We need a benchtop die sorter: a small cartesian robot with a video microscope that takes chips off sawn wafers and puts them into trays. It's for our own device experiments and those of our partner labs, and we'll build about 20 a year. The operator chooses every die on the screen, because the next one depends on the last measurement. From the start button on, the machine gets 8 seconds a die. Experiments change every week, so whatever touches the die must be easy to swap with hand tools.

Wafers are 150 mm, on tape in plastic grip rings (210 mm outside, 195 inside, 6 high). Every die must be reachable, and a wafer can sit up to 8 degrees askew. Dies are 3 to 5 mm square, about 0.5 thick and 1 g at most. They go into 2 inch waffle trays, 50.8 mm square and 4 thick, with 5 x 5 pockets of 6 mm, 1 deep. I want at least 80 dies to a load. The picture has to run through the analogue kit that we record with: a C-mount camera (62 x 56 x 190 mm), a crosshair generator (182 x 170 x 58) and a 9 inch monitor (220 x 250 x 250, 6 kg). Find room for all of it on the machine.

Each machine gets 1,200 x 750 mm of bench under a shelf at 900 mm, and that includes everything that swings or sticks out. Two people carry it, so 70 kg at most. There's one 230 V socket good for 300 W, air at 6 bar and house vacuum 0.8 bar below atmosphere. Hands are close by all day: a stop button must take the power off everything that moves, without dropping the die.

## Design

**What the brief fixes**

The far die of a 150 mm wafer lies 75 mm from its centre. 80 dies need four trays of 25. A 5 mm die has 0.5 mm on each side in its pocket. The die weighs almost nothing, so speed, reach and a gentle touch size the machine.

**Design decisions**

1. **One upright line for lens, pickup tip and needles.** The wafer moves and the pick point stays.
   - A head that roams over the wafer would need a second, matched pair of axes under the tape.
   - A microscope beside the pick point would need a blind move after centring, and its error would land on the die.
   - The price is height. The raised head must pass under the lens, so I buy a zoom lens with 95 mm working distance. The head's hose elbow passes 8 mm under the ring light, or 3 mm at the lowest focus.

2. **The operator moves the wafer by hand.** He looks for each die anyway, and motors would add two drives of 160 mm stroke.
   - Two crossed pairs of size 9 rails give 80 mm each way from centre.
   - Handwheels turn 12 mm pinions through 1:1 belts. The 58 mm grip moves 58 / 12 = 4.8 times as far as the wafer.
   - An 8 mm pin in a 168 mm round recess of the base limits the travel to a circle. The ring's opening then stays 92 - 80 - 9 = 3 mm clear of the ejector.
   - The ring turns 10 degrees each way. Each slide locks by pinching a fixed steel strip, which leaves the guides unloaded.

3. **The stage is open at the back.** The ring plate, 15 mm thick, hangs from a wall at the front, so a fixed arm can bring the ejector in from behind. A closed frame would hit that arm.

4. **Air lifts the needles.** Four needles on a 1.8 mm square rise 1 mm above a vacuum cap that holds the tape. A 10 mm cylinder at 4 bar gives 31 N, about 25 N after its spring.

5. **The head travels in X and Z only, and the trays in Y.** A gantry would have to carry the whole beam in Y.
   - The far tray column is 415 mm from the pick point; the limit switches allow 419 mm.
   - A 12 x 10 ball screw runs at 2,400 rpm for 400 mm/s. With a root of about 10 mm it may turn at 0.8 x 1.89e8 x 10 / 560² = 4,820 rpm.
   - A belt on a 24-tooth pulley would move 72 mm a turn, seven times as coarse for the same encoder.
   - The 100 W servo gives 2π x 0.32 / 0.01 x 0.85 = 171 N. The moving parts, rotor included, hold 0.63 J at full speed, like 7.9 kg. Reaching 0.4 m/s in 0.1 s takes 32 N.
   - The servo sits behind the beam on a 1:1 belt. In line it would need 98 mm, and the microscope's column stands 53 mm from the beam's end.

6. **The beam is a channel milled from bar**, 545 long, 60 deep and 58 high, with a 15 mm rail against a shoulder. Taking 30 N for carriage and head midway between supports 440 mm apart, it sags 30 x 440³ / (48 x 69,000 x 670,000) = 0.001 mm. The head hangs forward and twists the open channel, which lowers the tip by more than that, but the tip feels for its height at each die.

7. **The head feels the die.** A 42 mm stepper with a screw of 4 mm lead lifts 50 mm, at 0.02 mm a full step.
   - The tip floats 2 mm on a light spring. After 0.5 mm it trips a slot sensor, so die thickness needs no setting.
   - If the arm jams, the motor can push 140 N. At the slide's edge, 120 mm from the tip, a dowel slot leaves 16 of the arm's 20 mm width, 10 thick: 140 x 120 / 266 = 63 MPa at most, about a quarter of the alloy's yield of 240 MPa.

8. **The tray table** runs 165 mm on a 12 mm rail with a screw of 2 mm lead. It stops 25 mm short of the beam support, which leaves room for a finger. Each tray tucks under a lip and is held by a quarter-turn clip.

9. **The microscope slides on a 30 mm stainless column**, and an M12 x 1 screw gives 30 mm of focus. A keeper screw in a groove stops the optics from dropping when the collar is loosened.

10. **The base is 950 x 600 x 15 mm aluminium**, 95 x 60 x 1.5 x 2.7 = 23 kg. In steel it would weigh 67 kg, nearly the whole allowance.

11. **Wires and air.** A 24 V, 150 W supply and the controller hang under the monitor's shelf.
    - Motor lead, sensor leads and tip tube follow the head in a cable chain; a short chain earths the tray table. Most other lines run along the rear edge.
    - The stop button opens two relays in series. The drives and the needle and puff valves lose power, and vacuum stays on.

**Making 20 a year**

- Blocks, arms and beam: milled 6061-T6, with no tooling to pay back. Pockets have cutter-sized corners.
- Most flat plates: laser-cut, then drilled or machined. The base plate is routed.
- Boxes, panels and thin covers: 1 to 2 mm sheet, cut and folded where needed.
- Column, spindles and shelf posts: stainless 303 bar. Needle holder and ejector cap: brass.
- Located joints: one round dowel hole and one slot, so pin spacing need not be exact.
- Bought: rails, screws, motors, valves, switches, chains, lens, lamp and the video kit.

**Assembly, from the base up**

1. Screw beam supports and posts on from below, then fit the feet. Nothing later needs the underside.
2. Column, wafer stage, ejector, ring.
3. Tray axis, driver and valves.
4. Beam, built on the bench with screw, motor and belt, then set on its supports.
5. Head on its two dowels, then chains.
6. Shelf with control box, optics, monitor and console. Align tip, needles and crosshair, and teach the heights.

**Changes between experiments**

- A set screw frees the tip.
- The ejector cap unscrews, and a spanner reaches the needle holder's flats.

**Check against the brief**

- 8 s a die: to be tested. Travel 2 x (415 / 400 + 0.1) = 2.3 s, lift 2 x (38.5 + 47.5) / 100 = 1.7 s, needles 0.4 s, and about 1 s for vacuum and ramps: 5.4 s.
- Swaps with hand tools: met. A key undoes the tip's M2.5 set screw, which then takes fresh threadlocker, and a spanner fits the needle holder's 5.5 mm flats.
- Grip ring, and every die reachable: met. A 194.6 mm spigot takes the ring's 195 mm bore, and the stage moves 80 mm against 75.
- 8 degrees askew: met, 10.
- Dies of 3 to 5 mm: to be tested. At 3 mm the neighbours overlap the cap's 4.2 mm hole and may tilt. At 5 mm it isn't shown that 1 mm of needle lift peels the tape far enough for the tip's 0.047 N to take the die. Try both on the labs' own tapes before release. If neighbours tilt, 3 mm dies need a cap with a smaller hole and a holder with closer needles; if a 5 mm die stays stuck, the needles must be longer.
- 1 g: met at rest. A 1 mm bore at 0.6 bar holds 0.047 N, or 4.8 g. Ramps of 4 m/s² ask a friction of 0.004 / (0.047 - 0.010) = 0.11, less than the stop test below must show.
- 80 dies: met, 100.
- Video kit: met; monitor on the shelf, generator on top of it, camera on the arm.
- Bench: met, about 1,000 x 645 mm with the chain at full travel and the lock lever swung out; the mains cord's plug needs some of the 105 mm left behind. Height is about 780 mm with the camera cable.
- 70 kg: met by estimate, 60 kg.
- 300 W: met. 30 + 10 + 50 + 150 / 0.87 = 262 W.
- Air and vacuum: met, through a filter and two regulators; the needles use 4 of the 6 bar, the tip 0.6 of the 0.8.
- Stop without dropping the die: to be tested. Power goes off and vacuum stays on, but with no brake the carriage can coast into its bumpers. At their peak they push with up to 900 N, which is 900 / 7.9 = 114 m/s². A die of 5 x 5 x 0.5 mm can't reach 1 g: that would be 1 / 0.0125 = 80 g/cm³, over three times the densest metal. In gallium arsenide, at 5.3 g/cm³, it weighs 0.07 g and pulls sideways with 0.008 N, so the vacuum's 0.047 N must meet a friction of 0.008 / 0.047 = 0.17. Before release, stops at full speed must show that the carbide tip grips that well; if it doesn't, the tip has to be rubber.
- Hands close by all day: not met. The axes are open, the transfer can push 180 N, and the tray table's 25 mm gap spares a finger but not a hand. That needs a risk assessment before use and, before release, a clear guard that is switched into the stop relays, leaves the handwheels and stage locks free and, even when open, fits in the bench space and the 10 kg left. The model doesn't have this guard or its switch yet.
- 20 a year: met; no piece needs a mould or die.

**Trade-offs I accept**

- Lift and tray have no encoders, so a lost step shows only at the next homing.
- Play in the stage wall's dowel slot lets the ring plate lean 0.016 / 64 = 0.25 mrad before its screws are tight, 0.04 mm across a wafer.

design.py (build123d, millimetres) builds the pieces and their assembly, and ends with product, the parts list, where each made piece names the folder of its shop programs. Its other words: bodies: what moves as one, the first standing still; joins: how the copies of a body hold; joints: a tree, each at 0 in the pose drawn; stops: copies that meet at the end of a range; loops: pins that close a linkage; couples: gears, screws, belts and cables; springs: their two ends; cables: drawn only; order: each copy with the way it comes from, and how far; show: about six seconds of the product at work; yearly: how many are made in a year; spec: the ratings, loads, sizes and flows of such a product; drives: what moves each axis; tools: tool points with their payload. Part 1 of 5:

FILE: design.py
"""Benchtop die sorter: a transfer axis, a pickup head, a tray axis and an ejector, with a hand-moved wafer stage under a video microscope."""

import math

from build123d import *


def grid(us, vs):
    return [(u, v) for u in us for v in vs]


def row(pitch, count, middle=0):
    return [middle + pitch * (k - (count - 1) / 2) for k in range(count)]


def polar(radius, angle, centre=(0, 0)):
    return (centre[0] + radius * math.cos(math.radians(angle)), centre[1] + radius * math.sin(math.radians(angle)))


def shifted(points, by):
    return [(u + by[0], v + by[1]) for u, v in points]


# ---- Standards
PITCH = {2.5: 0.45, 3: 0.5, 4: 0.7, 5: 0.8, 6: 1, 8: 1.25, 10: 1.5}
CORE = {2.5: 2.05, 3: 2.5, 4: 3.3, 5: 4.2, 6: 5, 8: 6.8, 10: 8.5}  # tap drills
CLEAR = {3: 3.4, 4: 4.5, 5: 5.5, 6: 6.6, 8: 9}  # ISO 273 medium
SINK = {3: 6.2, 4: 7.8, 5: 9.2, 6: 10.8, 8: 14}  # counterbores
CAP_HEAD = {3: (5.5, 2.5), 4: (7, 3), 5: (8.5, 4), 6: (10, 5), 8: (13, 6)}  # ISO 4762: head, key
BUTTON_HEAD = {3: (5.7, 2), 4: (7.6, 2.5)}  # ISO 7380: head, key
THUMB_HEAD = {3: (12, 2.5, 7.5), 4: (16, 3.5, 9.5)}  # DIN 464: head, its thickness, its top
NUT = {"ISO4032 M3": (3, 5.5, 2.4), "ISO4032 M4": (4, 7, 3.2), "ISO4035 M10": (10, 16, 5), "ISO4035 M10x1": (10, 16, 5), "ISO4035 M12x1.5": (12, 18, 6)}
RAIL = {9: (6.5, 20, 3), 12: (8, 25, 3.5), 15: (10, 40, 5.5)}  # miniature profile rails: height, hole pitch, screw seat
GUIDE = {9: (10, 20, 28.9, 2), 12: (13, 27, 34.7, 3), 15: (16, 32, 42.1, 4)}  # their blocks: top, width, length, underside
GUIDE_HOLES = {9: (10, 15, 3), 12: (15, 20, 3.5), 15: (20, 25, 4)}  # M3: along, across, depth
BEARING = {"685": (5, 6.9, 11, 5), "688": (8, 10.6, 16, 5), "608": (8, 12.5, 22, 7), "6900": (10, 13.8, 22, 6)}  # bore, inner ring, outside, width
NEMA17_HOLES, NEMA17_PILOT = grid(row(31, 2), row(31, 2)), 22
LEAD_NUT_HOLES = [polar(8, a) for a in (45, 135, 225, 315)]  # flanged Tr8 nut
LIFT_LEAD, TRAY_LEAD, BALL_LEAD, STEPPER_SOCKET, SERVO_SOCKETS = 4, 2, 10, (11, -11), (-22, -42)
DRIVE_PULLEY_D, STAGE_PULLEY_D = 22.16, 9.68  # over the teeth: HTD 3M with 24, GT2 with 16
LEAD_IN = 0.3
PRESS = 0.02  # reamers for pressed m6 dowels are this much under size
STANDOFF_THREAD, TAG_T = 6, 0.8
CENTRE = [(0, 0)]
SENSOR_L, SENSOR_W, SENSOR_HOLE = 23, 7.5, 6

# ---- Base
BASE_W, BASE_D, BASE_T, TOP = 950, 600, 15, 40
FEET, BASE_EARTH = grid(row(860, 2), row(450, 2)), [(-240, 288)]
LIFTING_HOLES = [(-460, -285), (-460, 285), (460, 285)]  # for M8 eye bolts
PICK, TAPE_Z = (-40, 12), 139  # lens, tip and needles share this upright line

# ---- Transfer axis: y and z count from the ball screw
BEAM_Y, BEAM_Z = 208, 200
BEAM_LEFT, BEAM_RIGHT = -95, 450
BEAM_L, BEAM_MID = BEAM_RIGHT - BEAM_LEFT, (BEAM_LEFT + BEAM_RIGHT) / 2
BEAM_FRONT, BEAM_SEAT, BEAM_BACK, BEAM_HALF, BEAM_ROOM = -16, 34, 44, 29, 21
BEAM_RAIL_L = 540
BEAM_RAIL_HOLES = grid(row(RAIL[15][1], 14), [0])
BEAM_END_HOLES = grid([-9], row(49, 2)) + grid([39], row(32, 2))
BEAM_END_DOWELS, RAIL_SHOULDER = grid([20], row(50, 2)), 2  # the datums of the bearing blocks and of the rail
BEAM_DOWEL_SHIFT = 1  # the upper dowel stands in a short slot of each block
STRIP_W, STRIP_T, STRIP_HOLE_Z, STRIP_HOLES_X = 20, 2, 25, row(130, 5)
SUPPORT_X, SUPPORT_W, SUPPORT_H = (-38, 402), 100, BEAM_Z - BEAM_HALF - TOP
SUPPORT_FRONT, SUPPORT_WEB, SUPPORT_BACK, SUPPORT_LIP, SUPPORT_REGISTER = -8, 17, 48, 12, 3
SUPPORT_TOP_HOLES, SUPPORT_FOOT_HOLES, SUPPORT_DOWELS = grid(row(70, 2), [39]), grid(row(72, 2), [4.5]), grid(row(36, 2), [4.5])
BEAM_FOOT_HOLES = [p for x in SUPPORT_X for p in shifted(SUPPORT_TOP_HOLES, (x - BEAM_MID, 0))]
HEAD_X, TRANSFER, FLAG_W = 172, [-214, 205], 22
LIMITS_X = [HEAD_X + end + math.copysign(FLAG_W + SENSOR_L, end) / 2 - BEAM_MID for end in TRANSFER]  # the flag reaches a limit switch where the range ends
BEAM_SENSORS = [(LIMITS_X[0], 180), (-14, 0), (LIMITS_X[1], 0)]  # x and turn of left limit, home and right limit
BEAM_SENSOR_Y = -13  # 2.25 from the flag
FILTER_AT, FILTER_HOLES = (98, 20), grid(row(50, 2), [0])
FILTER_PORTS = grid(row(16, 2), (-26, -12))  # push-in for 4 mm tube: outlets below, the house's air and vacuum above
DRIVE_BLOCK_T, DRIVE_BLOCK_BACK, SERVO_SINK, THRUST_SHOULDER = 16, 93, 11, 4.3
BEARING_CAP_X = -THRUST_SHOULDER - 2 * BEARING["6900"][3]  # the bearings stand proud of the block, so the cap clamps them
SERVO_Y = 69  # a 3M belt of 210 on two pulleys of 24 teeth
SERVO_HOLES, SERVO_FLANGE = [polar(23, a) for a in (45, 135, 225, 315)], 5  # 40 mm servo flange: plain holes of 4.5 on a circle of 46
SERVO_SHIFT, NUT_PLATE_W, NUT_PLATE_T = 2, 40, 3  # the servo shifts in slots to tension the belt
BEARING_CAP_W, BEARING_CAP_T, BEARING_CAP_HOLES = 29, 3, grid(row(21, 2), row(21, 2))
CASE_T, CASE_WALL, CASE_HOLES = 34, 3, grid((48, 85), row(49, 2))  # a driver passes behind the column
LID_HOLES = grid([-CASE_T / 2], row(2 * STRIP_HOLE_Z, 2))
END_BLOCK_T, END_COVER_T = 14, 11
OIL_HOLE = [(END_BLOCK_T / 2, 0)]  # plugged; it leads to the seat of the floating bearing
BALL_THREAD_L, SPACER_L, SPACER_BORE, BELT_AT = 555, 4, 10.1, -28.1  # from the ball screw's shoulder
SPACER = [(13, 0), (13.6, 0.3), (13.6, SPACER_L - 0.3), (13, SPACER_L)]
BUMPER_AT, BUMPER_D, BUMPER_L, BUMPER_SINK = grid([0], row(33, 2)), 8, 10, (5, 2)  # a pair takes 0.63 J in 2 mm, with under 900 N
CARRIAGE_SHIFT = 4  # to the right of the head, for overtravel beyond the pick point
CARRIAGE_HALF, CARRIAGE_WINDOW, CARRIAGE_H, CARRIAGE_NOSE, CARRIAGE_FLOOR = 46, 39, 36, -22, 13
CARRIAGE_BACK = BEAM_SEAT - GUIDE[15][0]
CARRIAGE_BLOCKS = row(43, 2)
CARRIAGE_BLOCK_HOLES = [p for x in CARRIAGE_BLOCKS for p in grid(row(20, 2, x), row(25, 2))]
BALL_NUT_HOLES = [polar(16, a) for a in (60, 120, 240, 300)]
HEAD_HOLES, HEAD_DOWELS = grid((-28, -17, 17, 28), [0]), grid(row(82, 2), [0])

# ---- Cable chains
LINK_P, LINK_H, LINK_W, LINK_BEND = 20, 20, 26, (-4, 36)
CHAIN_LIFT = LINK_H / 2 + 0.5  # pin over the face that an end is screwed to
CHAIN_END_HOLES = grid([24], row(20, 2))
BEAM_CHAIN, TRAY_CHAIN = (19, 9, 6), (6, 6, 1)  # links in the lower run, in the bend, and after it
TROUGH_T, TROUGH_LEFT, TROUGH_BACK, TROUGH_LIP = 1.5, -245, 36, 12
TROUGH_HOLES = grid(row(150, 4, 15), [24])
BEAM_CHAIN_AT, TRAY_CHAIN_AT = (-26, 212), (434, -15)  # first pins

# ---- Pickup head: from the backplate's front face, at the height of the ball screw
BACKPLATE_W, BACKPLATE_T, BACKPLATE_Z = 100, 8, (-24, 166)
HEAD_Y = BEAM_Y + CARRIAGE_NOSE - BACKPLATE_T
HEAD_W, LIFT_Y, LIFT_STROKE = 50, -26, 50
HEAD_FRONT = LIFT_Y - HEAD_W / 2
LIFT_RAIL_L, LIFT_RAIL_Z, LIFT_BLOCKS = 120, 66, (70, 102)
LIFT_STOP = [(0, LIFT_BLOCKS[0] - GUIDE[9][2] / 2 - LIFT_STROKE - 2)]  # a pin under the rail catches the lower block
LIFT_RAIL_HOLES = grid([0], row(RAIL[9][1], 6, LIFT_RAIL_Z))
LIFT_BLOCK_HOLES = [p for z in LIFT_BLOCKS for p in grid(row(15, 2), row(10, 2, z))]
SLIDE_W, SLIDE_H, SLIDE_FACE, SLIDE_LEDGE, SLIDE_TOE = 24, 132, -18.5, 10, -46
MOUNT_Z, MOUNT_H, SPIGOT_H, SPIGOT_W = 141, 20, 8, 45.6
MOUNT_HOLES = grid(row(16, 2), [10])
HOOD_H, HOOD_WALL, HOOD_CAP_H, HOOD_WAY = 76, 2, 12, [(11, 11)]
GROMMET_HOLE = 16  # the motor's plug passes
HOOD_Z = MOUNT_Z + MOUNT_H
COVER_Z, COVER_T, COVER_HOLES, TUBE_CLIPS = 4, 1, grid(row(34, 2), (15, 130)), grid([-5], (86, 120))
LIFT_SENSOR, LIFT_SENSOR_WAY = [(15.5, 102)], [(15.5, 74)]
FLAG_HOLES, FLAG_T = grid(row(12, 2), [-16.5]), 3
BRACKET_LEG, BRACKET_T, BRACKET_L, BRACKET_X, BRACKET_HOLES = 45, 5, 36, 28, grid((2, 12), [-30])
TIP_Y, ARM_T, ARM_W, ARM_PAD = PICK[1] - HEAD_Y, 10, 20, 48
ARM_HOLES, ARM_DOWELS = (grid([0], row(pitch, 2, -28)) for pitch in (9, 27))
BRIDGE_HOLES, BRIDGE_GAP, BRIDGE_H = grid([0], (12, 22)), 13, 16
FORK_X, FORK_T, FORK_HOLES = -9, 7, grid([-11], row(8, 2))  # the touch sensor counts from its light beam, which runs at half its height
VANE_D, VANE_L, VANE_ROOT = 2, 10, -2.5  # the vane lies under the beam, and cuts it after 0.5 of float
TIP_FLOAT, COLLAR_T, TIP_SCREW_Z, TIP_SHANK, TIP_SOCKET = 2, 4, -14, 1.65, 12
TIP_HOLDER = [(5.36, -17), (5.96, -16.7), (5.96, 0), (11, 0), (11, COLLAR_T), (6.2, COLLAR_T), (6.2, BRIDGE_GAP - TIP_FLOAT), (5, BRIDGE_GAP - TIP_FLOAT), (5, 17.8), (4.6, 18)]
SPRING_WIRE, SPRING_D, SPRING_FREE, SPRING_L = 0.5, 7.5, 11.5, BRIDGE_GAP - COLLAR_T

# ---- Tray axis: from the top of the bed, under the lead screw
TRAY_X, BED_H, BED_WALL, BED_LEG, BED_X, BED_Y = 296, 22, 8, 12, (-53, 32), (-183, 175)
BED_LEGS_X = (BED_X[0] + BED_LEG / 2, BED_X[1] - BED_LEG / 2)
BED_HOLES, BED_DOWELS, BED_SINK = grid(BED_LEGS_X, (-155, 100)), grid(BED_LEGS_X[:1], (-130, 130)), 10
TRAY_AXIS_Z, TRAY_STROKE, TRAY_Y = 22, 165, -110
TRAY_RAIL_L, TRAY_RAIL_Y = 275, -25
TRAY_RAIL_HOLES = grid([0], row(RAIL[12][1], 11, TRAY_RAIL_Y))
TRAY_END_W, TRAY_END_H, TRAY_END_T = 56, 43, 10
TRAY_FRONT_Y, TRAY_MOTOR_Y = -170, 121  # middles of the two end plates
TRAY_END_HOLES, TRAY_CAP_HOLES, TRAY_CAP_T = grid(row(17, 2), [0]), grid(row(27, 2), row(18, 2, TRAY_AXIS_Z)), 3
SADDLE_W, SADDLE_L, SADDLE_TOP, SADDLE_BLOCKS = 50, 72, 45, row(36, 2)
SADDLE_BLOCK_HOLES = [p for y in SADDLE_BLOCKS for p in grid(row(20, 2), row(15, 2, y))]
TABLE_X, TABLE_Y, TABLE_T, TABLE_HOLES = (-76, 96), (-55, 120), 6, grid(row(40, 2), row(56, 2))  # it stops 25 short of the beam support (ISO 13854)
TABLE_TOP = SADDLE_TOP + TABLE_T
WAFFLE, WAFFLE_T, WAFFLE_POCKETS, WAFFLE_DEPTH = 50.8, 4, row(8.5, 5), 1  # 2 inch waffle pack
NESTS, NEST_X, NEST_D, NEST_FLOOR, NEST_RIM = grid((-13, 62), (-20, 85)), (-39, 31), 62, 14, 16
NEST_POCKET, NEST_HOLES, NEST_SINK, NOTCH_W, NOTCH_Y, NOTCH_Z = WAFFLE + 0.3, grid(row(24, 2), [0]), 7.5, 18, 21, 9
LIP_W, LIP_X, LIP_Z, LIP_T, UNDERCUT_D = 20, 24, NEST_FLOOR + WAFFLE_T + 0.15, 1.5, 12  # the tray's far edge tucks under this lip
CLIP_AT, CLIP_W, CLIP_NOSE, CLIP_HEEL, CLIP_RAMP = (-33, 14), 11, 11, 0.2, 0.8  # the nose climbs onto the tray by the height of the heel
CLIP_T, CLIP_SHOULDER = 3.9, 5  # an O-ring under the screw's head, squeezed by a quarter, presses the clip on ledge and tray
NEST_LEDGE = NEST_FLOOR + WAFFLE_T - CLIP_HEEL
TRAY_SENSOR = [(-19.5, -128)]
TOW_T, TOW_HOLES, TOW_AT = 2, grid((0, 14), [0]), (74, 33)

# ---- Wafer stage: from the centre of the ring
STAGE_AT, STAGE_STROKE = (-15, -55), 80
STAGE_HOME = (PICK[0] - STAGE_AT[0], PICK[1] - STAGE_AT[1])
LOWER_Z, LOWER_T, UPPER_T = TOP + GUIDE[9][0], 8, 6
LOWER_TOP = LOWER_Z + LOWER_T
UPPER_Z = LOWER_TOP + GUIDE[9][0]
WALL_Z, WALL_T, WALL_Y, STAGE_X = UPPER_Z + UPPER_T, 8, -106, (-145, 103)
RING_PLATE_Z, RING_PLATE_T = 112, 15
RING_Z = RING_PLATE_Z + RING_PLATE_T
CROSS_RAIL_L, CROSS_RAILS_Y, CROSS_MID = 260, (-85, 95), -13
CROSS_BLOCKS = grid(row(71, 2, CROSS_MID), CROSS_RAILS_Y)
CROSS_RAIL_X = CROSS_MID + STAGE_HOME[0]
CROSS_RAIL_HOLES, CROSS_STOPS = grid(row(40, 7, CROSS_RAIL_X), CROSS_RAILS_Y), grid(row(CROSS_RAIL_L + 4.1, 2, CROSS_RAIL_X), CROSS_RAILS_Y[:1])
CROSS_BLOCK_HOLES = [p for b in CROSS_BLOCKS for p in shifted(grid(row(10, 2), row(15, 2)), b)]
DEPTH_RAIL_L, DEPTH_RAILS_X, DEPTH_MID = 220, (-131, 75), -65
DEPTH_BLOCKS = grid(DEPTH_RAILS_X, row(31, 2, DEPTH_MID))
DEPTH_RAIL_Y = DEPTH_MID + STAGE_HOME[1]
DEPTH_RAIL_HOLES, DEPTH_STOPS = grid(DEPTH_RAILS_X, row(40, 6, DEPTH_RAIL_Y)), grid(DEPTH_RAILS_X[:1], row(DEPTH_RAIL_L + 4.1, 2, DEPTH_RAIL_Y))
DEPTH_BLOCK_HOLES = [p for b in DEPTH_BLOCKS for p in shifted(grid(row(15, 2), row(10, 2)), b)]
FENCE_PIN, FENCE_PIN_D, FENCE_PIN_L, FENCE_DEPTH = [(CROSS_MID, -62)], 8, 40, 7  # a pin of the upper plate runs in a round recess of the base
FENCE_D = 2 * STAGE_STROKE + FENCE_PIN_D  # so the stage sweeps a circle, and the ring stays 3 clear of the ejector
BLOCK_GRIP = 3.5  # metal under the head of a size 9 block's screw
WALL_FOOT_HOLES = grid((-105, -20, 55), [WALL_T / 2])
WALL_HOLES, WALL_DOWELS, RING_BRAKE = (grid(xs, [RING_PLATE_T / 2]) for xs in (row(104, 2), row(64, 2), [0]))
HOOP_BORE, HOOP_D, HOOP_T = 195, 210, 6  # grip ring for 150 mm wafers on tape
RING_BORE, RING_SEAT, RING_D, RING_FLANGE, RING_TURN = 184, 190, 204, TAPE_Z - HOOP_T - RING_Z, 10
RING = [(RING_SEAT - 1.2, -RING_PLATE_T), (RING_SEAT - 0.2, 0.5 - RING_PLATE_T), (RING_SEAT - 0.2, 0), (RING_D, 0), (RING_D, RING_FLANGE),
        (HOOP_BORE - 0.4, RING_FLANGE), (HOOP_BORE - 0.4, RING_FLANGE + 4.5), (HOOP_BORE - 2.4, RING_FLANGE + 5.5)]
HANDLE_X, HANDLE_W, HANDLE_H, HANDLE_HOLES = (-114, -101), 22, 13, grid(row(14, 2), [RING_FLANGE / 2])
HOOP_SCREW = [(0, RING_FLANGE + HOOP_T / 2)]  # a thumb screw in the handle pinches the hoop against the spigot
RING_STOP_R = 110
RING_STOPS = [polar(RING_STOP_R, 180 + side * (RING_TURN + math.degrees(math.asin((HANDLE_W / 2 + 2) / RING_STOP_R)))) for side in (-1, 1)]
LINK_Z, LINK_T, PULLEY_L, SHIM_T, BEARING_LIP = 79, 11, 15, 1.5, 1
PULLEY_Z = LINK_Z + BEARING_LIP - SHIM_T - PULLEY_L
LEFT_PIVOT, LEFT_SPAN, RIGHT_PIVOT, RIGHT_SPAN, RIGHT_ANGLE = (-136, -150), 109, (-115, -172), 159, 8  # GT2 belts of 250 and 350
LEFT_WHEEL, RIGHT_WHEEL = polar(LEFT_SPAN, 180, LEFT_PIVOT), polar(RIGHT_SPAN, RIGHT_ANGLE, RIGHT_PIVOT)
SPINDLES = [LEFT_PIVOT, LEFT_WHEEL, RIGHT_PIVOT, RIGHT_WHEEL]
ECCENTRIC_D, ECCENTRIC_THROW, ECCENTRIC_FLATS, ECCENTRIC_FLANGE = 15.95, 0.8, 19, 2  # each handwheel's bearings sit in a bush that is turned to tension the belt
LEFT_ECCENTRIC, RIGHT_ECCENTRIC = shifted([(-LEFT_SPAN, 0), polar(RIGHT_SPAN, RIGHT_ANGLE)], (0, -ECCENTRIC_THROW))
ARM_END, ECCENTRIC_SET_Z = 14, 4.5  # a set screw in the arm's end locks the bush
LEFT_ARM_HOLES, RIGHT_ARM_HOLES = grid((-36, -18), [0]), grid((37, 63), [26])
PINION_D, RACK_W, RACK_H = 12, 10, 5  # module 0.5, 24 teeth
CROSS_RACK_L, CROSS_RACK_AT = 300, (-100, LEFT_PIVOT[1] + (PINION_D + RACK_W) / 2)
DEPTH_RACK_L, DEPTH_RACK_AT = 180, (RIGHT_PIVOT[0] + (PINION_D + RACK_W) / 2, -104)
CROSS_RACK_HOLES, DEPTH_RACK_HOLES = shifted(grid(row(135, 3), [0]), CROSS_RACK_AT), shifted(grid([0], row(75, 3)), DEPTH_RACK_AT)
FELT_T, FELT_GAP = 2, 1.6
HANDWHEEL = [(6.8, 0), (6.8, FELT_GAP), (55, FELT_GAP), (56, 2.1), (56, 7.6), (52, 9.6)]
GRIP_Z, GRIP_GROOVE, GRIP_CORD = 4.6, 52.4, 3
WHEEL_SPINDLE = [(4.39, 0), (4.99, 0.3), (4.99, 35.7), (4.39, 36)]
PIVOT_CAP = [(6.8, 0), (6.8, 0.5), (13, 0.5), (13, 2), (11, 3)]
LOCK_AT, LOCK_ANGLE, LEVER_L, LEVER_T, LEVER_Z = (-145, -185), 208, 96, 7, 59
# Each stage lock pinches a fixed steel strip between its screw and a jaw under the moving plate, and puts no load on the guides
LOCK_STRIP_W, LOCK_STRIP_T, LOCK_STRIP_LIFT, LOCK_STRIP_HOLES = 12, 1, 6, grid(row(206, 2), [0])
JAW_W, JAW_Y, JAW_H, JAW_HOLES = 30, (-7, 7, 25), 9.5, grid(row(18, 2), [14])  # from the screw: lip, root, back
JAW_GAP = GUIDE[9][0] - LOCK_STRIP_LIFT
DEPTH_LOCK_AT, DEPTH_LOCK_L, DEPTH_LOCK_TURN = (-72, -124), 20, 90
LOCK_TOUCH, LOCK_TURN, LOCK_OPEN = 10, 16, 78  # from touch to shut the lever squeezes the strip with about 600 N
LOCK_TIP = TOP + LOCK_STRIP_LIFT + LOCK_STRIP_T + PITCH[8] * LOCK_TOUCH / 360 - LEVER_Z
LOCK_SCREW = [(6, LOCK_TIP), (8, LOCK_TIP + 1), (8, 0), (7.96, 0), (7.96, 7.5), (7, 8)]
KNOB_AT, KNOB = (-112, -228), [(14, 0), (14, 3), (22, 6), (22, 12), (18, 14)]

# ---- Ejector: from the underside of its arm
EJECTOR_Z, EJECTOR_W, EJECTOR_T, EJECTOR_NOSE = 76, 28, 12, 6
RISER_Y, RISER_L, RISER_HOLES, EJECTOR_SHIFT = 118, 76, grid([0], row(56, 2)), 3  # the shift sets the needles under the tip
CYLINDER_H, CYLINDER_HOLES, EJECT_STROKE = 16, grid(row(20, 2), [0]), 4
HOUSING_Z = EJECTOR_Z + EJECTOR_NOSE + CYLINDER_H
HOUSING = [(29, 0), (30, 0.5), (30, 10.5), (29, 11), (14, 11), (14, 26.5), (13, 27)]
HOUSING_FLAT, HOUSING_PORT_Z, HOUSING_RELIEF = 13, 6.2, (13, 11, 13)
HOUSING_BORE, HOUSING_FLOOR, ROD_HOLE, ROD_SEAL = 8, 3.5, 4.2, (5.7, 1.3)
CAP_THREAD, CAP_PITCH, CAP_THREAD_L, CAP_H, CAP_ROOF = 14, 0.5, 11, 22, 2
EJECTOR_CAP, CAP_NUT = [(17.4, 0), (18, 0.3), (18, CAP_H - 1), (16, CAP_H)], [(17.4, 0), (18, 0.3), (18, 2.7), (17.4, 3)]
CAP_GROOVES = (3.7, 6.2)
NEEDLE_HOLDER, NEEDLES, NEEDLE_L, HOLDER_Z = [(7.36, 0), (7.96, 0.3), (7.96, 25.7), (7.36, 26)], grid(row(1.8, 2), row(1.8, 2)), 10, 5
HOLDER_FLATS = 5.5  # vacuum passes along them; with the cap off they stand 4 out of the housing, for a spanner

# ---- Microscope: the arm counts from the optical axis, the collar from the column
COLUMN_AT, COLUMN_D, COLUMN_Z, COLUMN_L = (-163, 215), 30, 68, 327
COLUMN_PLAY = 0.04  # the overhanging optics take it up with about 6 N m
COLUMN = [(28, 0), (COLUMN_D - COLUMN_PLAY, 1), (COLUMN_D - COLUMN_PLAY, COLUMN_L - 1), (28, COLUMN_L)]
KEEPER_ROOT, KEEPER_GROOVE = 25, 4.2  # a screw of the collar stands in this groove: loosened, the optics can be aimed but cannot drop
FOOT_FLANGE = 12
COLUMN_FOOT = [(79, 0), (80, 0.5), (80, FOOT_FLANGE - 1), (78, FOOT_FLANGE), (45, FOOT_FLANGE), (45, 85), (39, 88)]
COLUMN_FOOT_HOLES = [polar(31, a) for a in (45, 135, 225, 315)]
LENS_ARM_Z, LENS_ARM_T, LENS_DECK, LENS_D = 280, 56, 10, 42
ARM_COLUMN = (COLUMN_AT[0] - PICK[0], COLUMN_AT[1] - PICK[1])
LENS_ARM = [(-15, -34, 2), (35, -34, 2), (35, 45, 6), (-77, 124, 12), (-77, 232, 3), (-153, 232, 3), (-153, 172, 6), (-124, 165, 8), (-118, 81, 6)]
LENS_ARM_POCKET = [(-45, 14, 9), (-22, 26, 9), (24, 26, 7), (24, 44, 7), (-50, 96, 9), (-30, 124), (-30, 188), (-104, 188, 9), (-104, 79, 9)]
LENS_CLAMP_HOLES, SLIT = grid([-27.5], (14, 42)), 2
FOCUS_AT, GUIDE_PIN_AT, FOCUS_RANGE, LUG_T = (41, -108), (41, -90), [-5, 25], 7  # the screw carries the arm near its centre of mass
BUSH_D, BUSH_FLANGE, BUSH_FLANGE_T = 34, 42, 2  # ISO 3547 flanged bush
GUIDE_PIN_D, GUIDE_HOLE = 8, 9  # a spring plunger holds the pin against one side of its hole, so the aim has no play
FINGER_X, FINGER_Y, FINGER_Z = (23, 50), (-118, -18), (-9, 7)  # the collar reaches forward inside the arm
FOCUS_COLLAR_T, COLLAR_CLAMP_HOLE, COLLAR_SIDE, COLLAR_FRONT, COLLAR_TAIL, COLLAR_ROOM = 12, [(37, 6)], -20, -25, 16, (-27, 60)
FOCUS_COLLAR_Z = LENS_ARM_Z + LUG_T + FOCUS_RANGE[1]
KEEPER_Z = FOCUS_COLLAR_Z + FOCUS_COLLAR_T / 2
FOCUS_THREAD, FOCUS_PITCH, FOCUS_THREAD_L, FOCUS_JOURNAL, THRUST_T = 12, 1, 41.5, 8, 1  # the screw stands on a washer on the collar
FOCUS_SCREW = [(7, -20), (7.95, -19.5), (7.95, 0), (11, 0), (FOCUS_THREAD, 0.5), (FOCUS_THREAD, FOCUS_THREAD_L - 0.5), (11, FOCUS_THREAD_L),
               (7.95, FOCUS_THREAD_L), (7.95, 48), (7, 48.5)]
FOCUS_GROOVE, FOCUS_SET_Z = (7.6, -18, -17.1), 3.5  # for a circlip DIN 471
FOCUS_WHEEL = [(49, 0), (50, 0.5), (50, 6.5), (49, 7)]
CAMERA_W, CAMERA_D, CAMERA_H, CAMERA_Z = 62, 56, 190, 494
CAMERA_CASE_SCREWS, TRIPOD_PLATE_SCREWS = grid(row(46, 2), [175]), grid(row(38, 2), (11, 69))
GUSSET, GUSSET_T = [(-62, 0), (18, 0), (18, 228, 4), (-28, 228, 4), (-36, 148)], 10
GUSSET_FOOT_HOLES, CAMERA_HOLES = grid((-40, 8), [CAMERA_D / 2 + GUSSET_T / 2]), grid([0], (25, 55))
RING_LIGHT_Z = 233

# ---- Monitor stand and what it carries
SHELF_AT, SHELF_W, SHELF_D, SHELF_T, POST_L = (-326, 97), 282, 352, 8, 170
POST_SINK = 2  # the posts stand in recesses of the base
SHELF_Z = TOP - POST_SINK + POST_L
POSTS = [(-127, -162), (-127, 162), (76, 162)]
POST = [(23, 0), (24, 0.5), (24, POST_L - 0.5), (23, POST_L)]
MONITOR_AT, MONITOR_YAW, MONITOR_W, MONITOR_H, MONITOR_D, MONITOR_FOOT = (-316, -60), 8, 220, 250, 250, 5
MONITOR_FEET, FOOT_RECESS = grid(row(170, 2), (40, 215)), 2
GENERATOR_AT, GENERATOR_W, GENERATOR_H, GENERATOR_D, GENERATOR_FOOT = (-17, 18), 182, 58, 170, 14
LAMP_AT, LAMP_YAW, LAMP_W, LAMP_H, LAMP_D, LAMP_FOOT, LAMP_PORT = (-337, -28), 11, 72, 130, 145, 6, (-4, 88)
REGULATORS, REGULATOR_HOLES, REGULATOR_PORTS = [(-131, -145), (-128, -75)], grid([0], (-4, 26)), grid([0], (6, 16))
POWER_STRIP_AT, POWER_STRIP_HOLES, OUTLETS = (-352, 268), grid(row(160, 2), [0]), row(32, 4, -4)

# ---- Control box under the shelf: from the underside of its floor
BOX_AT, BOX_W, BOX_D, BOX_H, BOX_T = (-5, 91), 230, 116, 71, 1
BOX_HOLES, EARTH_STUD, SHELF_EARTH = grid(row(208, 2), row(94, 2)), [(95, -30)], [(80, -36)]
SUPPLY_X, SUPPLY_HOLES, SUPPLY_TERMINALS = -16, grid(row(117, 2), row(77, 2)), grid([70], row(9.5, 7))
INLET_Z, INLET_CUT = 32, (47.5, 27.5)  # IEC 60320 C14 inlet with switch and fuse
BOARD_AT, BOARD_W, BOARD_D, BOARD_T, BOARD_LIFT = (-11, -8), 176, 84, 1.6, 7
BOARD_HOLES = grid(row(82, 3), (-36, 24))
BOARD_PLUGS = ["beam sensors", "servo power", "servo signal", "head sensors", "lift motor", "valves", "vacuum switch", "console", "tray sensor", "tray motor"]
PLUGS_X, PLUG_Z, SUPPLY_PLUG = (-73, -55.5, -40, -24, -8, 8, 23, 41, 59, 73), 5, (65, -6.25)
ENTRY_AT, ENTRY_WINDOW = (BOARD_AT[0], BOX_T + BOARD_LIFT + PLUG_Z), (154, 14)  # every plug passes the window; a split frame closes it and grips the cables
ENTRY_W, ENTRY_Y, ENTRY_T, ENTRY_HOLES = 160, (-18, 10), 7, grid(row(120, 2), [-13])

# ---- Console: from the middle of its underside
CONSOLE_AT, CONSOLE_W, CONSOLE_D, CONSOLE_H, PANEL_T = (397, -242), 155, 115, 46, 2
CONSOLE_HOLES, CONSOLE_GLAND = grid(row(136, 2), row(96, 2)), [(-50, 24)]
WHITE_KEYS, GREEN_KEY, YELLOW_KEYS, STOP_KEY = grid(row(20, 6, 6), [-26]), [(-1, 18)], grid((31, 56), [18]), [(-54, 18)]
KEY_DEPTH = 20

# ---- Services under and behind the beam
DRIVER_AT, DRIVER_HOLES = (79, 246), grid(row(28, 2), [-31])
MANIFOLD_AT, MANIFOLD_W, MANIFOLD_T, MANIFOLD_H = (129, 250), 50, 25, 108  # from the foot of its rear face
MANIFOLD_TOE, MANIFOLD_FOOT_T, MANIFOLD_HOLES = -37, 8, grid(row(32, 2), [-31])
VALVES_Z, VALVE_PORT_X, VALVE_HOLES_X = (96, 85, 74, 63), 5, row(26, 2)  # needle lift, puff, tape vacuum, tip vacuum
AIR_GALLERY, VACUUM_GALLERY, OUTLET_Y = (-VALVE_PORT_X, -7), (-VALVE_PORT_X, -17), -19
TIP_GALLERY, THROTTLE_Z = (VALVE_PORT_X, OUTLET_Y + 0.5), 50  # it joins tip valve, throttled puff, vacuum switch and the tip's tube
GAUGE_PORT = [(AIR_GALLERY[1] + 0.5, (VALVES_Z[0] + VALVES_Z[1]) / 2)]
VACUUM_SWITCH_Z, VALVE_L = 36, 24
RUN_Y = 284  # cables and tubes run along the rear edge
LANES, TUBE_LANES, LAYERS = row(5.2, 5, RUN_Y), row(4.2, 4, RUN_Y - 2), (TOP + 2.8, TOP + 8.2, TOP + 13.5)
SADDLES, SADDLE_HOLE_Y = grid((-105, 30, 220), [RUN_Y]), -21


# ==== Features

SIDES = {"+X": (1, 0, 0), "-X": (-1, 0, 0), "+Y": (0, 1, 0), "-Y": (0, -1, 0), "+Z": (0, 0, 1), "-Z": (0, 0, -1)}
LOW, HIGH = (Align.CENTER, Align.CENTER, Align.MIN), (Align.CENTER, Align.CENTER, Align.MAX)
CUT = Mode.SUBTRACT


def spots(side, level, points=CENTRE, frame=Pos()):
    """Places on the face that looks toward side, each with its z pointing out of that face. points: the other two coordinates."""
    k = "XYZ".index(side[1])
    return [frame * Plane((*p[:k], level, *p[k:]), x_dir=(0, 1, 0) if k == 0 else (1, 0, 0), z_dir=SIDES[side]).location for p in points]


def about(size, middle=0):
    return (middle - size / 2, middle + size / 2)


def block(xs, ys, zs, mode=Mode.ADD):
    with Locations((min(xs), min(ys), min(zs))):
        Box(abs(xs[1] - xs[0]), abs(ys[1] - ys[0]), abs(zs[1] - zs[0]), align=Align.MIN, mode=mode)


def boss(places, d, height):
    with Locations(*places):
        Cylinder(d / 2, height, align=LOW)


def drill(places, d, depth):
    with Locations(*places):
        Cylinder(d / 2, depth, align=HIGH, mode=CUT)


def tap(places, m, depth):
    """A blind thread, drilled three pitches deeper."""
    drill(places, CORE[m], depth + 3 * PITCH[m])
    drill(places, m, depth)


def counterbore(places, m, sink, depth):
    drill(places, CLEAR[m], depth)
    drill(places, SINK[m], sink)


def seat(places, d, depth):
    """An H7 bore with its lead-in."""
    drill(places, d, depth)
    with Locations(*places):
        Cone(d / 2, d / 2 + LEAD_IN, LEAD_IN, align=HIGH, mode=CUT)


def slot(places, width, shift, depth, angle=0):
    with BuildSketch(*[Plane(place) for place in places]) as sketch:
        SlotCenterToCenter(shift, width, rotation=angle)
    extrude(sketch.sketch, -depth, mode=CUT)


def hole_and_slot(places, d, depth, angle=0, shift=2):
    """Seats for two dowels, whose distance need not be exact."""
    seat(places[:1], d, depth)
    slot(places[1:], d + 0.02, shift, depth, angle)


def outline(corners, plane=Plane.XY):
    """A sketch through corners (u, v) or (u, v, radius)."""
    with BuildSketch(plane) as sketch:
        with BuildLine():
            Polyline(*[c[:2] for c in corners], close=True)
        make_face()
        for u, v, radius in [c for c in corners if len(c) == 3 and c[2]]:
            fillet(sketch.vertices().sort_by_distance((u, v, 0))[0], radius)
    return sketch.sketch


def oblong(us, vs, radius=0, plane=Plane.XY):
    return outline([(us[0], vs[0], radius), (us[1], vs[0], radius), (us[1], vs[1], radius), (us[0], vs[1], radius)], plane)


def turned(profile):
    """The half section of a round piece whose outside runs through (diameter, height)."""
    return outline([(0, profile[0][1]), *[(d / 2, z) for d, z in profile], (0, profile[-1][1])], Plane.XZ)


def groove(root, z0, z1):
    return oblong((root / 2, root), (z0, z1), plane=Plane.XZ)


def hexagon(flats, z=0):
    with BuildSketch(Plane.XY.offset(z)) as sketch:
        RegularPolygon(flats / 2, 6, major_radius=False)
    return sketch.sketch


def channel(width, height, t, plane):
    """Sheet folded to a U, with an inside radius of one thickness."""
    w = width / 2
    return outline([(-w, height), (-w, 0, 2 * t), (w, 0, 2 * t), (w, height), (w - t, height), (w - t, t, t), (t - w, t, t), (t - w, height)], plane)


def pan(width, depth, height, t):
    """Sheet with four sides folded up and relieved corners."""
    extrude(channel(width, height, t, Plane.XZ), depth / 2 - 2.5 * t, both=True)
    extrude(channel(depth, height, t, Plane.YZ), width / 2 - 2.5 * t, both=True)
    for y in row(depth - t, 2):
        block(about(width), about(t, y), (3.5 * t, height))


def chain_turns(chain, rolled=0):
    """The angle at each link's first pin, once the bend has rolled on by so many links."""
    lower, bent, _ = chain
    return [180 / bent * max(0, min(k + 1, lower + rolled + bent) - max(k, lower + rolled)) for k in range(sum(chain))]


def chain_places(chain):
    """The place of each link, and last of the moving end."""
    places, here = [], Pos()
    for turn in chain_turns(chain):
        places.append(here * Rot(0, -turn, 0))
        here = places[-1] * Pos(LINK_P, 0, 0)
    return [*places, here]


# ==== Where the units stand

BEAM = Pos(BEAM_MID, BEAM_Y, BEAM_Z)
DRIVE_END, FREE_END = Pos(BEAM_LEFT, BEAM_Y, BEAM_Z), Pos(BEAM_RIGHT, BEAM_Y, BEAM_Z)
SUPPORTS = [Pos(x, BEAM_Y, TOP) for x in SUPPORT_X]
BALL_SCREW = spots("+X", -THRUST_SHOULDER, frame=DRIVE_END)[0]
SERVO = spots("-X", -SERVO_SINK, [(SERVO_Y, 0)], DRIVE_END)[0]
DRIVE_PULLEYS = [BALL_SCREW * Pos(0, 0, BELT_AT) * Rot(180, 0, 0), BALL_SCREW * Pos(SERVO_Y, 0, BELT_AT)]
CARRIAGE, HEAD = Pos(HEAD_X + CARRIAGE_SHIFT, BEAM_Y, BEAM_Z), Pos(HEAD_X, HEAD_Y, BEAM_Z)
LIFT_AXIS, TIP = HEAD * Pos(0, LIFT_Y, 0), HEAD * Pos(0, TIP_Y, 0)
LIFT_MOTOR = spots("-Z", HOOD_Z + SPIGOT_H, frame=LIFT_AXIS)[0]
BED = Pos(TRAY_X, 0, TOP + BED_H)
SADDLE, TRAY_FRONT, TRAY_REAR = (BED * Pos(0, y, 0) for y in (TRAY_Y, TRAY_FRONT_Y, TRAY_MOTOR_Y))
TRAY_AXIS = [(0, TRAY_AXIS_Z)]
TRAY_MOTOR = spots("-Y", TRAY_END_T / 2, TRAY_AXIS, TRAY_REAR)[0]
NEST_PLACES = spots("+Z", TABLE_TOP, NESTS, SADDLE)
TOW = SADDLE * Pos(*TOW_AT, TABLE_TOP)
BEAM_LINKS = [Pos(*BEAM_CHAIN_AT, BEAM_Z + BEAM_HALF + TROUGH_T + CHAIN_LIFT) * p for p in chain_places(BEAM_CHAIN)]
TRAY_LINKS = [Pos(*TRAY_CHAIN_AT, TOP + CHAIN_LIFT) * Rot(0, 0, -90) * p for p in chain_places(TRAY_CHAIN)]
CHAIN_DROP = TRAY_LINKS[-1].position.Z - TOW.position.Z - TOW_T  # the moving end's pin over its seat
BRACKET_Z = BEAM_LINKS[-1].position.Z - CHAIN_DROP - BEAM_Z
BRACKET = HEAD * Pos(BRACKET_X, BACKPLATE_T, BRACKET_Z)
ANCHOR_HOLES = [(-x, y) for x, y in CHAIN_END_HOLES]
STAGE = Pos(*STAGE_AT, 0)
LEFT_ARM, RIGHT_ARM = spots("+Z", LINK_Z, [LEFT_PIVOT, RIGHT_PIVOT], STAGE)
LEVER = STAGE * Pos(*LOCK_AT, LEVER_Z) * Rot(0, 0, LOCK_ANGLE)
JAWS = [STAGE * Pos(*LOCK_AT, LOWER_Z), STAGE * Pos(*DEPTH_LOCK_AT, UPPER_Z) * Rot(0, 0, -90)]
LOCK_STRIPS = [Pos(*middle, -JAW_GAP) * jaw for middle, jaw in zip([(STAGE_HOME[0], 0), (0, STAGE_HOME[1])], JAWS)]
DEPTH_LOCK = JAWS[1] * Pos(0, 0, LOCK_STRIP_T - JAW_GAP + PITCH[4] * DEPTH_LOCK_TURN / 360 + DEPTH_LOCK_L)
WAFER_RING = STAGE * Pos(0, 0, RING_Z)
HOOP_SHIFT = (HOOP_BORE - RING[-2][0]) / 2
HOOP_CLAMP = spots("-X", HOOP_SHIFT - HOOP_D / 2 - 10, HOOP_SCREW, WAFER_RING)[0]
EJECTOR, EJECTOR_HEAD = Pos(*PICK, EJECTOR_Z), Pos(*PICK, HOUSING_Z)
OPTICS, CAMERA, COLLAR = Pos(*PICK, LENS_ARM_Z), Pos(*PICK, CAMERA_Z), Pos(*COLUMN_AT, FOCUS_COLLAR_Z)
FOCUS = COLLAR * Pos(*FOCUS_AT, FINGER_Z[1] + THRUST_T)
THUMB_WHEEL = FOCUS * Pos(0, 0, FOCUS_THREAD_L)
AIM_PLUNGER = spots("-X", -GUIDE_PIN_D / 2, frame=COLLAR * Pos(*GUIDE_PIN_AT, 0))[0]
SHELF = Pos(*SHELF_AT, SHELF_Z)
MONITOR = Pos(*MONITOR_AT, SHELF_Z + SHELF_T - FOOT_RECESS + MONITOR_FOOT) * Rot(0, 0, MONITOR_YAW)
GENERATOR = MONITOR * Pos(*GENERATOR_AT, MONITOR_H + GENERATOR_FOOT)
LAMP = Pos(*LAMP_AT, TOP + LAMP_FOOT) * Rot(0, 0, LAMP_YAW)
BOX = SHELF * Pos(*BOX_AT, -BOX_H)
SUPPLY = spots("-Z", BOX_H, [(SUPPLY_X, 0)], BOX)[0]
INLET = spots("+X", BOX_W / 2, [(0, INLET_Z)], BOX)[0]
ENTRY = spots("+Y", BOX_D / 2, [ENTRY_AT], BOX)[0]
BOARD = BOX * Pos(*BOARD_AT, BOX_T + BOARD_LIFT)
CONSOLE = Pos(*CONSOLE_AT, TOP)
PANEL = CONSOLE * Pos(0, 0, CONSOLE_H + PANEL_T)
DRIVER, MANIFOLD, POWER_STRIP = (Pos(*p, TOP) for p in (DRIVER_AT, MANIFOLD_AT, POWER_STRIP_AT))
FILTER = BEAM * Pos(*FILTER_AT, -BEAM_HALF)
SENSORS = [*[spots("-Z", -BEAM_HALF, [(x, BEAM_SENSOR_Y)], BEAM)[0] * Rot(0, 0, turn) for x, turn in BEAM_SENSORS],
           spots("+Z", 0, TRAY_SENSOR, BED)[0] * Rot(0, 0, 90), spots("-Y", 0, LIFT_SENSOR, HEAD)[0] * Rot(0, 0, -90)]
FORK = TIP * Pos(FORK_X, 0, 0)


def plan(points, source, target=Pos()):
    """A hole pattern of the unit at source, as the piece at target sees it from above."""
    return [tuple((target.inverse() * source * Pos(*p, 0)).position)[:2] for p in points]


# ==== Made pieces: base and stand

def make_base_plate():
    with BuildPart() as part:
        extrude(oblong(about(BASE_W), about(BASE_D)), -BASE_T)
        drill(spots("+Z", 0, FEET), 10, BASE_T)
        drill(spots("+Z", 0, [p for s in SUPPORTS for p in plan(SUPPORT_FOOT_HOLES, s)] + plan(POSTS, SHELF)), CLEAR[6], BASE_T)
        drill(spots("+Z", 0, plan(POSTS, SHELF)), POST[1][0] + 0.2, POST_SINK)
        drill(spots("+Z", 0, shifted(FENCE_PIN, PICK)), FENCE_D, FENCE_DEPTH)
        drill(spots("+Z", 0, shifted(COLUMN_FOOT_HOLES, COLUMN_AT) + LIFTING_HOLES), 8, BASE_T)
        tap(spots("+Z", 0, plan(shifted(RISER_HOLES, (0, RISER_Y)), EJECTOR)), 5, 9.5)
        small = plan(CROSS_RAIL_HOLES + CROSS_RACK_HOLES, STAGE) + plan(LOCK_STRIP_HOLES, LOCK_STRIPS[0]) + plan(CONSOLE_HOLES, CONSOLE) + plan(ANCHOR_HOLES, TRAY_LINKS[0])
        small += plan(DRIVER_HOLES, DRIVER) + plan(POWER_STRIP_HOLES, POWER_STRIP) + shifted(SADDLES, (0, SADDLE_HOLE_Y))
        tap(spots("+Z", 0, small), 3, 8)
        tap(spots("+Z", 0, BASE_EARTH + plan(BED_HOLES, BED) + plan(MANIFOLD_HOLES, MANIFOLD)), 4, 9.5)
        seat(spots("+Z", 0, plan(CROSS_STOPS, STAGE)), 4 - PRESS, 7)
        seat(spots("+Z", 0, [p for s in SUPPORTS for p in plan(SUPPORT_DOWELS, s)] + plan(BED_DOWELS, BED)), 6 - PRESS, 9)
    return part.part


def make_shelf_post():
    with BuildPart() as part:
        revolve(turned(POST), Axis.Z)
        tap(spots("-Z", 0) + spots("+Z", POST_L), 6, 15)
    return part.part


def make_shelf():
    with BuildPart() as part:
        extrude(oblong(about(SHELF_W), about(SHELF_D), 4), SHELF_T)
        counterbore(spots("+Z", SHELF_T, POSTS), 6, 3, SHELF_T)
        counterbore(spots("+Z", SHELF_T, plan(SUPPLY_HOLES, SUPPLY, SHELF)), 3, 3, SHELF_T)
        drill(spots("+Z", SHELF_T, shifted(SHELF_EARTH, BOX_AT)), 4, SHELF_T)
        drill(spots("+Z", SHELF_T, shifted(BOX_HOLES, BOX_AT) + [p for r in REGULATORS for p in shifted(REGULATOR_HOLES, r)]), 3, SHELF_T)
        drill(spots("+Z", SHELF_T, [p for r in REGULATORS for p in shifted(REGULATOR_PORTS, r)]), 6.6, SHELF_T)
        drill(spots("+Z", SHELF_T, plan(MONITOR_FEET, MONITOR, SHELF)), 19, FOOT_RECESS)  # the monitor's feet can't slide out of these
    return part.part


# ==== Transfer axis

def make_beam_support():
    under, over = SUPPORT_H - SUPPORT_LIP, SUPPORT_H + SUPPORT_REGISTER
    with BuildPart() as part:
        side = [(SUPPORT_FRONT, 0), (SUPPORT_WEB, 0), (SUPPORT_WEB, under), (SUPPORT_BACK, under), (SUPPORT_BACK, over), (BEAM_BACK, over),
                (BEAM_BACK, SUPPORT_H), (SUPPORT_FRONT, SUPPORT_H)]
        extrude(outline(side, Plane.YZ), SUPPORT_W / 2, both=True)
        drill(spots("+Z", SUPPORT_H, SUPPORT_TOP_HOLES), CLEAR[5], SUPPORT_LIP)
        tap(spots("-Z", 0, SUPPORT_FOOT_HOLES), 6, 13)
        hole_and_slot(spots("-Z", 0, SUPPORT_DOWELS), 6, 8)
    return part.part


def make_beam():
    with BuildPart() as part:
        extrude(oblong((BEAM_FRONT, BEAM_BACK), about(2 * BEAM_HALF), plane=Plane.YZ), BEAM_L / 2, both=True)
        block(about(BEAM_L), (BEAM_FRONT, BEAM_SEAT - RAIL_SHOULDER), about(2 * BEAM_ROOM), CUT)
        block(about(BEAM_L), (BEAM_FRONT, BEAM_SEAT), (-15 / 2, BEAM_ROOM), CUT)  # the rail lies against this shoulder
        drill(spots("-Y", BEAM_SEAT, BEAM_RAIL_HOLES), 3, BEAM_BACK - BEAM_SEAT)
        tap(spots("-Y", BEAM_FRONT, grid(STRIP_HOLES_X, row(2 * STRIP_HOLE_Z, 2))), 3, 7)
        tap(spots("-X", -BEAM_L / 2, BEAM_END_HOLES) + spots("+X", BEAM_L / 2, BEAM_END_HOLES), 3, 10)
        seat(spots("-X", -BEAM_L / 2, BEAM_END_DOWELS) + spots("+X", BEAM_L / 2, BEAM_END_DOWELS), 4 - PRESS, 6)
        tap(spots("-Z", -BEAM_HALF, BEAM_FOOT_HOLES), 5, 10)
        drill(spots("-Z", -BEAM_HALF, [p for s in SENSORS[:3] for p in plan([(SENSOR_HOLE, 0)], s, BEAM)] + shifted(FILTER_HOLES, FILTER_AT)), 3, BEAM_HALF - BEAM_ROOM)
        drill(spots("+Z", BEAM_HALF, TROUGH_HOLES + plan(ANCHOR_HOLES, BEAM_LINKS[0], BEAM)), 3, BEAM_HALF - BEAM_ROOM)
    return part.part

def make_beam_cover():
    with BuildPart() as part:
        block(about(BEAM_L), (-STRIP_T, 0), (BEAM_HALF - STRIP_W, BEAM_HALF))
        drill(spots("+Y", 0, grid(STRIP_HOLES_X, [STRIP_HOLE_Z])), CLEAR[3], STRIP_T)
    return part.part


def beam_end(back, x):
    return oblong((BEAM_FRONT - STRIP_T, back), about(2 * BEAM_HALF), 1, Plane.YZ.offset(x))


def make_drive_block():
    with BuildPart() as part:
        extrude(beam_end(DRIVE_BLOCK_BACK, 0), -DRIVE_BLOCK_T)
        extrude(oblong((SERVO_Y - 22, SERVO_Y + 40), about(42), 4.5, Plane.YZ), -SERVO_SINK, mode=CUT)
        drill(spots("-X", -DRIVE_BLOCK_T), 19, DRIVE_BLOCK_T)
        seat(spots("-X", -DRIVE_BLOCK_T), 22, DRIVE_BLOCK_T - THRUST_SHOULDER)
        drill(spots("-X", -DRIVE_BLOCK_T, [(SERVO_Y, 0)]), 30 + SERVO_SHIFT, DRIVE_BLOCK_T)
        slot(spots("-X", -DRIVE_BLOCK_T, shifted(SERVO_HOLES, (SERVO_Y, 0))), 4.6, SERVO_SHIFT, DRIVE_BLOCK_T)
        hole_and_slot(spots("+X", 0, BEAM_END_DOWELS), 4, 7.5, 90, BEAM_DOWEL_SHIFT)
        drill(spots("+X", 0, BUMPER_AT), BUMPER_D + 0.5, BUMPER_SINK[0])
        counterbore(spots("-X", -DRIVE_BLOCK_T, BEAM_END_HOLES), 3, 4, DRIVE_BLOCK_T)
        tap(spots("-X", -DRIVE_BLOCK_T, BEARING_CAP_HOLES + CASE_HOLES), 3, 8)
    return part.part


def make_nut_plate():
    with BuildPart() as part:
        extrude(oblong(about(NUT_PLATE_W), about(NUT_PLATE_W), 4), NUT_PLATE_T)
        drill(spots("-Z", 0), 20, NUT_PLATE_T)
        drill(spots("-Z", 0, SERVO_HOLES), 4, NUT_PLATE_T)
    return part.part


def make_bearing_cap():
    with BuildPart() as part:
        extrude(oblong(about(BEARING_CAP_W), about(BEARING_CAP_W), 4), BEARING_CAP_T)
        drill(spots("-Z", 0), 19, BEARING_CAP_T)
        drill(spots("-Z", 0, BEARING_CAP_HOLES), CLEAR[3], BEARING_CAP_T)
    return part.part


def make_screw_spacer():
    with BuildPart() as part:
        revolve(turned(SPACER), Axis.Z)
        drill(spots("-Z", 0), SPACER_BORE, SPACER_L)
    return part.part


def make_belt_case():
    with BuildPart() as part:
        extrude(oblong((BEAM_FRONT, DRIVE_BLOCK_BACK), about(2 * BEAM_HALF), 1, Plane.YZ), -CASE_T)
        # open to the front: it slides off rearward, past the column
        extrude(oblong((2 * BEAM_FRONT, DRIVE_BLOCK_BACK - 2), about(41), 5.5, Plane.YZ), CASE_WALL - CASE_T, mode=CUT)
        counterbore(spots("-X", -CASE_T, CASE_HOLES), 3, 10, CASE_T)
        tap(spots("-Y", BEAM_FRONT, LID_HOLES), 3, 7)
    return part.part


def make_belt_lid():
    with BuildPart() as part:
        extrude(oblong((-CASE_T, -0.5), about(2 * BEAM_HALF), 1, Plane.XZ), STRIP_T)
        drill(spots("+Y", 0, LID_HOLES), CLEAR[3], STRIP_T)
    return part.part


def make_end_block():
    with BuildPart() as part:
        extrude(beam_end(BEAM_BACK, 0), END_BLOCK_T)
        seat(spots("+X", END_BLOCK_T), 22, END_BLOCK_T)
        drill(spots("+X", END_BLOCK_T, BEAM_END_HOLES), CLEAR[3], END_BLOCK_T)
        hole_and_slot(spots("-X", 0, BEAM_END_DOWELS), 4, 7.5, 90, BEAM_DOWEL_SHIFT)
        drill(spots("-X", 0, BUMPER_AT), BUMPER_D + 0.5, BUMPER_SINK[1])
        drill(spots("-Y", BEAM_FRONT - STRIP_T, OIL_HOLE), 5, 10)
    return part.part


def make_end_cover():
    with BuildPart() as part:
        extrude(beam_end(BEAM_BACK, 0), END_COVER_T)
        drill(spots("-X", 0), 16, 5)
        counterbore(spots("+X", END_COVER_T, BEAM_END_HOLES), 3, 3.5, END_COVER_T)
    return part.part


def make_carriage():
    with BuildPart() as part:
        block(about(2 * CARRIAGE_HALF), (BEAM_FRONT + 1, CARRIAGE_BACK), about(CARRIAGE_H))
        block(about(2 * CARRIAGE_HALF), (CARRIAGE_NOSE, 0), about(16))  # the tongue between the covers
        extrude(oblong(about(2 * CARRIAGE_WINDOW), (-12.5, CARRIAGE_FLOOR), 4.5), CARRIAGE_H, both=True, mode=CUT)
        for side in (-1, 1):  # room for the driver
            block(about(2 * CARRIAGE_WINDOW), (BEAM_FRONT, 0), (side * 8, side * CARRIAGE_H), CUT)
        seat(spots("+X", CARRIAGE_HALF), 24, 12)
        drill(spots("-X", -CARRIAGE_HALF), 14, 12)
        drill(spots("+X", CARRIAGE_HALF, BALL_NUT_HOLES), 4, 10)
        drill(spots("+Y", CARRIAGE_BACK, CARRIAGE_BLOCK_HOLES), CLEAR[3], CARRIAGE_BACK - CARRIAGE_FLOOR)
        drill(spots("-Y", CARRIAGE_NOSE, shifted(HEAD_HOLES, (-CARRIAGE_SHIFT, 0))), 5, 10)
        seat(spots("-Y", CARRIAGE_NOSE, HEAD_DOWELS), 4 - PRESS, 6)
    return part.part


def make_chain_trough():
    t = TROUGH_T
    with BuildPart() as part:
        section = [(BEAM_FRONT, 0), (TROUGH_BACK, 0, 2 * t), (TROUGH_BACK, TROUGH_LIP), (TROUGH_BACK - t, TROUGH_LIP), (TROUGH_BACK - t, t, t), (BEAM_FRONT, t)]
        extrude(outline(section, Plane.YZ.offset(TROUGH_LEFT)), BEAM_L / 2 + END_BLOCK_T - TROUGH_LEFT)
        drill(spots("-Z", 0, TROUGH_HOLES + plan(ANCHOR_HOLES, BEAM_LINKS[0], BEAM)), CLEAR[3], t)
    return part.part


def make_chain_bracket():
    with BuildPart() as part:
        block(about(BRACKET_L), (0, BRACKET_LEG), (-BRACKET_T, 0))
        block(about(BRACKET_L), (0, BRACKET_T), (-BRACKET_LEG, 0))
        drill(spots("-Y", 0, BRACKET_HOLES), CLEAR[4], BRACKET_T)
        drill(spots("+Z", 0, plan(CHAIN_END_HOLES, BEAM_LINKS[-1], BRACKET)), 3, BRACKET_T)
    return part.part
